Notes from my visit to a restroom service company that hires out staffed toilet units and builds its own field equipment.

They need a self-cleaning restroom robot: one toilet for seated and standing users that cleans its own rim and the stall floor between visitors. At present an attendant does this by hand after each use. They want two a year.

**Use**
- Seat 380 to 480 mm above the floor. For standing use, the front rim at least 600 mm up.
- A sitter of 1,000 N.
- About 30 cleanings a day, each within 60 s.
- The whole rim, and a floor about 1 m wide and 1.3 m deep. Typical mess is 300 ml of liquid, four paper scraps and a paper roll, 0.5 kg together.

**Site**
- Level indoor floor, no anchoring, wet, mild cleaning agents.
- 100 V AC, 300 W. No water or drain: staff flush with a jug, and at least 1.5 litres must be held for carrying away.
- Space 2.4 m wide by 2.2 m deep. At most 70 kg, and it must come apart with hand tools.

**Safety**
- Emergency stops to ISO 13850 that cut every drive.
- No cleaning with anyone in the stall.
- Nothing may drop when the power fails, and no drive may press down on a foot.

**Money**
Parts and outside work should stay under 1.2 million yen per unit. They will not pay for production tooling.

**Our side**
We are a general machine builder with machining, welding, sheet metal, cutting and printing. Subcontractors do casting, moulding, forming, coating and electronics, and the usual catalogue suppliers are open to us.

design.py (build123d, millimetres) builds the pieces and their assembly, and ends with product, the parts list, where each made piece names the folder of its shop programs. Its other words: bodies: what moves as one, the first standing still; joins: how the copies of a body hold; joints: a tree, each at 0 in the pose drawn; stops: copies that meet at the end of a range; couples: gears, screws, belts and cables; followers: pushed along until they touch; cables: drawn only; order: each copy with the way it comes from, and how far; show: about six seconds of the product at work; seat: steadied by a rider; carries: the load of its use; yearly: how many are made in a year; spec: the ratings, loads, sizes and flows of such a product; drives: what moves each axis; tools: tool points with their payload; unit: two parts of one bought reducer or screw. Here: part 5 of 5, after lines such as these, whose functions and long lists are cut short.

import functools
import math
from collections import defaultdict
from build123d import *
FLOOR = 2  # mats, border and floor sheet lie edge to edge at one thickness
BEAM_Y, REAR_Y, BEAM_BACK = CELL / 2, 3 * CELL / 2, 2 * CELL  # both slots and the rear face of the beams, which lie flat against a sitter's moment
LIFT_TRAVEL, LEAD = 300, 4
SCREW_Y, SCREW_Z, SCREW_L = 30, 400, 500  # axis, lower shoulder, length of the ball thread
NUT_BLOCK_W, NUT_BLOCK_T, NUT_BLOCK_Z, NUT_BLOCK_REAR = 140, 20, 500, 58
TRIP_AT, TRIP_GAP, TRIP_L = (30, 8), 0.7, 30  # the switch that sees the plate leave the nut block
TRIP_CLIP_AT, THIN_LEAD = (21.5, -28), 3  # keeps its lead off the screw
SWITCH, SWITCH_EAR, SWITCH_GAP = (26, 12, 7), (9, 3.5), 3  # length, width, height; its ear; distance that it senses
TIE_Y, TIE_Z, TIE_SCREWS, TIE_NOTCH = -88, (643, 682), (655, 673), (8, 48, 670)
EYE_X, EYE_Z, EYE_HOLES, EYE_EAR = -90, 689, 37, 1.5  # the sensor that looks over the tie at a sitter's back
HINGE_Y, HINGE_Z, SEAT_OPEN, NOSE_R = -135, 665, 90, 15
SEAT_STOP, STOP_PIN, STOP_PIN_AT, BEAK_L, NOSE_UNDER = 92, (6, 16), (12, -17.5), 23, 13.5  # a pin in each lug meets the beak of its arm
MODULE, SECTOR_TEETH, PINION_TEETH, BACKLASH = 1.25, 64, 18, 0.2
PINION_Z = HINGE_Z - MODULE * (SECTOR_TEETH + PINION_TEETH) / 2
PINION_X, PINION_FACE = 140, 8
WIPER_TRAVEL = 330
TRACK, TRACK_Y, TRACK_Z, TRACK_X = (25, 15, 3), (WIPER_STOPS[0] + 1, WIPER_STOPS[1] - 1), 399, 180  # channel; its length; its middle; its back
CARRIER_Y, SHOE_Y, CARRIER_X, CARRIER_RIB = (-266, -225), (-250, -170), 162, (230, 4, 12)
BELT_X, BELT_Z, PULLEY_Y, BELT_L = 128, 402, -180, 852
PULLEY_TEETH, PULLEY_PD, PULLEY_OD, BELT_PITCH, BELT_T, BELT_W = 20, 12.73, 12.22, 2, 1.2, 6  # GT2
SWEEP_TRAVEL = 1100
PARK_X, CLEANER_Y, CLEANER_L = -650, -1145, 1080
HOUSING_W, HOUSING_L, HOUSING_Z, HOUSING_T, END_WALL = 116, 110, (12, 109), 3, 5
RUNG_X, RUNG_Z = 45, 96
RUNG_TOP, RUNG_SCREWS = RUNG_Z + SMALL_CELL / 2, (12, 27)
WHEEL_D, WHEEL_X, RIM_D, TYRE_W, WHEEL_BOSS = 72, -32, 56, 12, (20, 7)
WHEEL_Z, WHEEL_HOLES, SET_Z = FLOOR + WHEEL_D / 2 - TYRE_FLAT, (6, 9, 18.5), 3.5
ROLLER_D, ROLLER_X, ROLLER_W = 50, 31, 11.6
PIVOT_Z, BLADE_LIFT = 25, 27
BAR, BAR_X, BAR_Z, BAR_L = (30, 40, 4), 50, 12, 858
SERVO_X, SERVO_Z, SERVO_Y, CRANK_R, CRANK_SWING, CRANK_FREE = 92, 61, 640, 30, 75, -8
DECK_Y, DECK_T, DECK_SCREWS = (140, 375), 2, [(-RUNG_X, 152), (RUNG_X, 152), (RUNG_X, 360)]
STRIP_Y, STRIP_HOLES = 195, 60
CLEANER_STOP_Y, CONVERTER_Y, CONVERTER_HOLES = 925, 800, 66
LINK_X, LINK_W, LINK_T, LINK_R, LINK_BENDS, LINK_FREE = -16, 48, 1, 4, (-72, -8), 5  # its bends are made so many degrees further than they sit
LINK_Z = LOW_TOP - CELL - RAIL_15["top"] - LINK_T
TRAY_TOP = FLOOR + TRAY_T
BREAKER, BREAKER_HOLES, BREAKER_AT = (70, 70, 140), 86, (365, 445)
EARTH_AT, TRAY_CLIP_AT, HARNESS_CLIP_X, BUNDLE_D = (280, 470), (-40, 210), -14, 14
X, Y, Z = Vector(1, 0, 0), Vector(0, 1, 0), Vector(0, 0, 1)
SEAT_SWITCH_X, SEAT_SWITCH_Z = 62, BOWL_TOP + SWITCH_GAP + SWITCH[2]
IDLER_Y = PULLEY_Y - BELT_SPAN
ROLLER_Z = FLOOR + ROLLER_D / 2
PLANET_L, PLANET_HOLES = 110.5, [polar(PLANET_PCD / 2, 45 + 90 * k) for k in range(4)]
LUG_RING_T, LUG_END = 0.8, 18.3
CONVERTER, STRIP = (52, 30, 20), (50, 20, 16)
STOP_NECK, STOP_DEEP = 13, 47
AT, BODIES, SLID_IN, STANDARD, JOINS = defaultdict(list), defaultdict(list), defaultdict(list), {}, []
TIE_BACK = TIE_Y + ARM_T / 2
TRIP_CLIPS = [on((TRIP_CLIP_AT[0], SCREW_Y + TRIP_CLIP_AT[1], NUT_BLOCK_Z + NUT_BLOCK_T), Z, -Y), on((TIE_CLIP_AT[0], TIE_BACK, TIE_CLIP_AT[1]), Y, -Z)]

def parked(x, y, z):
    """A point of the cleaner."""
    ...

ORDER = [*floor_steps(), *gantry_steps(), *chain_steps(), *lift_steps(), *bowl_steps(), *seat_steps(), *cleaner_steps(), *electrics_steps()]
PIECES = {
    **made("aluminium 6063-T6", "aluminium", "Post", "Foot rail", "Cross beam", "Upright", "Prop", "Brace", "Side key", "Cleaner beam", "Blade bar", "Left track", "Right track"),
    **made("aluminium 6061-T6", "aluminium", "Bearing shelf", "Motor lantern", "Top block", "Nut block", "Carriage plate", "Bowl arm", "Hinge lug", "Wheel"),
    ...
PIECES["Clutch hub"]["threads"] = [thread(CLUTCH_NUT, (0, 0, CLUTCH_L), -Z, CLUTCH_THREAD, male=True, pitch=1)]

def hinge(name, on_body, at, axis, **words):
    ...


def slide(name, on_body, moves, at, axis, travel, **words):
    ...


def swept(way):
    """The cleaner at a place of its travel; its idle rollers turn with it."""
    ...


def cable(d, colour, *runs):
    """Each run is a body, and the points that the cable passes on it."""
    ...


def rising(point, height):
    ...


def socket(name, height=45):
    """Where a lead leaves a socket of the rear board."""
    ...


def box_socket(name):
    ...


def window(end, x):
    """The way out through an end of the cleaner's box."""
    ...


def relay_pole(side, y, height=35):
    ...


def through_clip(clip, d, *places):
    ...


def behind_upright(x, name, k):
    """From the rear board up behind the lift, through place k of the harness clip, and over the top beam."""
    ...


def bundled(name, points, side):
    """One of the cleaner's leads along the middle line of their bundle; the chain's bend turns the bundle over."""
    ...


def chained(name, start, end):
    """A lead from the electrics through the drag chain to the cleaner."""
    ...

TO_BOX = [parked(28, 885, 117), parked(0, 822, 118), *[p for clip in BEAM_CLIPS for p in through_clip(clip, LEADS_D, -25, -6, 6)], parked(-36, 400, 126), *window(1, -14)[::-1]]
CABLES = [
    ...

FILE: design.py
    cable(3, "black", ("frame", *behind_upright(45, "seat shut", 1), (26, -25, 980)), ("bowl", (45, -95, 760), (55, -108, 680), (SEAT_SWITCH_X + 8, -106, 650), (SEAT_SWITCH_X + 10, TIE_Y - SWITCH[1] / 2, SEAT_SWITCH_Z - 3))),
    cable(THIN_LEAD, "black", ("frame", *behind_upright(25, "trip", 2), (16, -25, 982)),
          ("bowl", (30, -82, 760), *through_clip(TRIP_CLIPS[1], THIN_LEAD, -20, -6, 6), (30, -72, 644), (30, -54, 643), (30, -46, 620), (30, -44, 545), (30, -28, 529),
           *through_clip(TRIP_CLIPS[0], THIN_LEAD, 16, 6, -6), (30, 18, 532), (30, 24, 552), *rising((TRIP_AT[0], SCREW_Y + TRIP_AT[1], NUT_BLOCK_Z + TRIP_GAP + TRIP_L), 16)[::-1])),

    cable(3, "black", ("frame", *behind_upright(-56, "presence", 3), (-35, -22, 975)), ("bowl", (-60, -75, 770), *rising((EYE_X, TIE_BACK - 4, EYE_Z + 12.4), 16)[::-1])),
    chained("feed", [*socket("feed"), (-38, 358, 88)], [*bundled("feed", TO_BOX, 1), parked(-43, 290, 148), *box_socket("supply")[::-1]]),
    chained("serial", [*socket("serial", 60), (-10, 355, 98)], [*bundled("serial", TO_BOX, 1), parked(-18, 344, 149), *box_socket("serial")[::-1]]),
    chained("stop", [*relay_pole(-1, 35), (10, 445, 135), (-30, 375, 112)],
            [parked(34, 885, 113), parked(20, 852, 98), parked(8, 845, 68), parked(2, 868, 44), *rising(parked(0, CLEANER_STOP_Y - 13, RUNG_TOP + DECK_T - STOP_DEEP), -10)[::-1]]),
    cable(3, "#7fae3a", ("frame", (EARTH_AT[0] + LUG_END, EARTH_AT[1], TRAY_TOP + 2.45), (312, EARTH_AT[1], 14), (BREAKER_AT[0] - BREAKER[0] / 2, EARTH_AT[1], 22))),
    cable(4, "dark grey", ("cleaner", *box_socket("motor 1"), parked(-5, 275, 143), *window(-1, 12), parked(4, 215, 142), parked(4, STRIP_Y + 4, RUNG_TOP + DECK_T + STRIP[2]))),
    cable(4, "red", ("cleaner", parked(4, STRIP_Y - 4, RUNG_TOP + DECK_T + STRIP[2]), parked(0, 170, 135), parked(-10, 128, 115), parked(-22, 142, 65), parked(WHEEL_X, 135, 42),
                     parked(WHEEL_X, END_WALL + PLANET_L, WHEEL_Z))),
    cable(5, "#8f1d1d", ("cleaner", *box_socket("motor 2"), parked(-8, 345, 143), *window(1, 6), parked(-12, 420, 112), parked(5, 520, 100), parked(-15, 640, 105), parked(-5, 780, 75),
                         parked(WHEEL_X, 900, 42), parked(WHEEL_X, CLEANER_L - END_WALL - PLANET_L, WHEEL_Z))),
    cable(4, "#8f1d1d", ("cleaner", *box_socket("feed"), parked(-25, 310, 146), *window(1, -4), parked(-20, 430, 122), parked(-5, 540, 112), parked(15, 680, 112), parked(22, 745, 118),
                         parked(RUNG_X - CONVERTER[1] / 2, CONVERTER_Y - 15, RUNG_TOP + 10))),
    cable(2.5, "red", ("cleaner", *box_socket("relay out"), *box_socket("relay in")[::-1])),
    cable(3, "black", ("cleaner", *box_socket("step"), *window(1, 21), parked(20, 450, 125), parked(50, 600, 122), parked(80, 650, 122), parked(SERVO_X, SERVO_Y + 20, SERVO_Z + 30.3))),
    cable(3, "black", ("cleaner", parked(RUNG_X + CONVERTER[1] / 2, CONVERTER_Y - 15, RUNG_TOP + 10), parked(78, 755, 120), parked(95, 690, 118), parked(SERVO_X + 4, SERVO_Y + 22, SERVO_Z + 30.3))),
]

product = {
    "name": "Self-cleaning restroom robot",
    "yearly": 2,
    "pieces": PIECES,
    "bodies": {"frame": [], **{body: copies for body, copies in BODIES.items() if body != "frame"}},
    "joins": JOINS,
    "joints": [
        slide("lift", "frame", "bowl", (0, SCREW_Y, NUT_BLOCK_Z), Z, LIFT_TRAVEL),
        hinge("lift screw", "frame", (0, SCREW_Y, SCREW_Z), Z),
        hinge("seat", "bowl", (0, HINGE_Y, HINGE_Z), -X, range=[0, SEAT_STOP], holds_by=["Seat motor-1", "Seat motor shaft-1"]),  # by the worm, through the clutch
        hinge("seat pinion", "seat", (PINION_X, HINGE_Y, PINION_Z), -X),
        slide("wiper", "seat", "wiper", (0, sum(SHOE_Y) / 2, TRACK_Z), -Y, WIPER_TRAVEL),
        hinge("wiper pulley", "seat", (BELT_X, PULLEY_Y, BELT_Z), Z),
        hinge("wiper idler", "seat", (BELT_X, IDLER_Y, BELT_Z), Z),
        slide("sweep", "frame", "cleaner", (PARK_X + LINK_X, BEAM_Y, LINK_Z), X, SWEEP_TRAVEL, after={"lift": LIFT_TRAVEL}),
        hinge("front wheel", "cleaner", parked(WHEEL_X, 0, WHEEL_Z), Y),
        hinge("rear wheel", "cleaner", parked(WHEEL_X, CLEANER_L, WHEEL_Z), Y),
        hinge("front roller", "cleaner", parked(ROLLER_X, 0, ROLLER_Z), Y),
        hinge("rear roller", "cleaner", parked(ROLLER_X, CLEANER_L, ROLLER_Z), Y),
        hinge("blade crank", "cleaner", parked(SERVO_X, SERVO_Y, SERVO_Z), Y, range=[CRANK_FREE, CRANK_SWING]),  # below 0 it leaves the blade to follow the floor
        hinge("blade", "cleaner", parked(0, CLEANER_L / 2, PIVOT_Z), -Y, range=[0, BLADE_LIFT]),
    ],
    "stops": [
        {"joint": "lift", "at": 0, "between": ["Lift runner-1", "Buffer-3"]},
        {"joint": "lift", "at": LIFT_TRAVEL, "between": ["Lift runner-2", "Buffer-4"]},
        {"joint": "seat", "at": 0, "between": ["Seat-1", "Bowl shell-1"]},
        {"joint": "seat", "at": SEAT_STOP, "between": ["Stop pin-1", "Bowl arm-1"]},
        {"joint": "wiper", "at": 0, "between": ["Wiper carrier-1", "Hood-1"]},
        {"joint": "wiper", "at": WIPER_TRAVEL, "between": ["Wiper carrier-1", "Seat-1"]},
        {"joint": "sweep", "at": 0, "between": ["Sweep runner-1", "Buffer-1"]},
        {"joint": "sweep", "at": SWEEP_TRAVEL, "between": ["Sweep runner-1", "Buffer-2"]},
    ],
    "followers": [{"joint": "blade", "between": ["Blade ear-1", "Crank pin-1"], "toward": -1}],
    "couples": [
        {"follows": "lift screw", "drive": "lift", "ratio": -360 / LEAD, "between": ["Ball screw-1", "Ball nut-1"], "unit": True},
        {"follows": "seat pinion", "drive": "seat", "ratio": SECTOR_TEETH / PINION_TEETH, "between": ["Pinion-1", "Sector-1"]},  # the clutch slips at 22 N m on the seat
        {"follows": "wiper pulley", "drive": "wiper", "between": ["Belt pulley-1", "Wiper carrier-1"], "belt": "Belt-1", "ratio": -math.degrees(2 / PULLEY_PD)},
        {"follows": "wiper idler", "drive": "wiper pulley", "between": ["Belt idler-1", "Belt pulley-1"], "belt": "Belt-1"},
        {"follows": "front wheel", "drive": "sweep", "between": ["Tyre-1", "Left mat-1"], "friction": True, "ratio": math.degrees(2 / WHEEL_D)},
        {"follows": "rear wheel", "drive": "sweep", "between": ["Tyre-2", "Left mat-1"], "friction": True, "ratio": math.degrees(2 / WHEEL_D)},
    ],
    "drives": [
        {"joint": "lift", "by": ["Lift motor-1", "Lift motor shaft-1"], "rated": 850, "peak": 2000, "speed": 50, "brake": True},
        {"joint": "seat", "by": ["Seat motor-1", "Seat motor shaft-1"], "rated": 8, "peak": 10, "speed": 33},  # the peak is the driver's current limit
        {"joint": "wiper", "by": ["Wiper motor-1", "Wiper motor shaft-1"], "rated": 36, "peak": 80, "speed": 100},
        {"joint": "sweep", "by": ["Wheel motor-1", "Wheel motor shaft-1"], "rated": 40, "peak": 40, "speed": 200},  # both wheel motors drive, until the tyres slip
        {"joint": "blade crank", "by": ["Servo-1", "Servo horn-1"], "rated": 0.8, "peak": 2, "speed": 300},
    ],
    "tools": [{"on": "Blade-1", "at": list(parked(BAR_X, CLEANER_L / 2, FLOOR)), "payload_kg": 0.5}],
    "cables": CABLES,
    "order": ORDER,
    "show": [
        {"move": {"wiper": WIPER_TRAVEL}, "seconds": 0.8},
        {"move": {"wiper": 0}, "seconds": 0.6},
        {"move": {"lift": LIFT_TRAVEL, "seat": SEAT_OPEN}, "seconds": 1.5},
        {"move": swept(SWEEP_TRAVEL), "seconds": 1.8},
        {"move": {"blade crank": CRANK_SWING}, "seconds": 0.4},
        {"move": swept(0), "seconds": 1.2},
        {"move": {"blade crank": 0, "seat": 0, "lift": 0}, "seconds": 1.2},
    ],
    "carries": [{"on": ["Seat-1"], "newtons": 1000}],
    "spec": {"grams": 62000, "volts": 100, "watts": 300},
    # The bowl is flushed from a jug into its sump, which is drawn out to be emptied; it has no tank, valve or drain
}
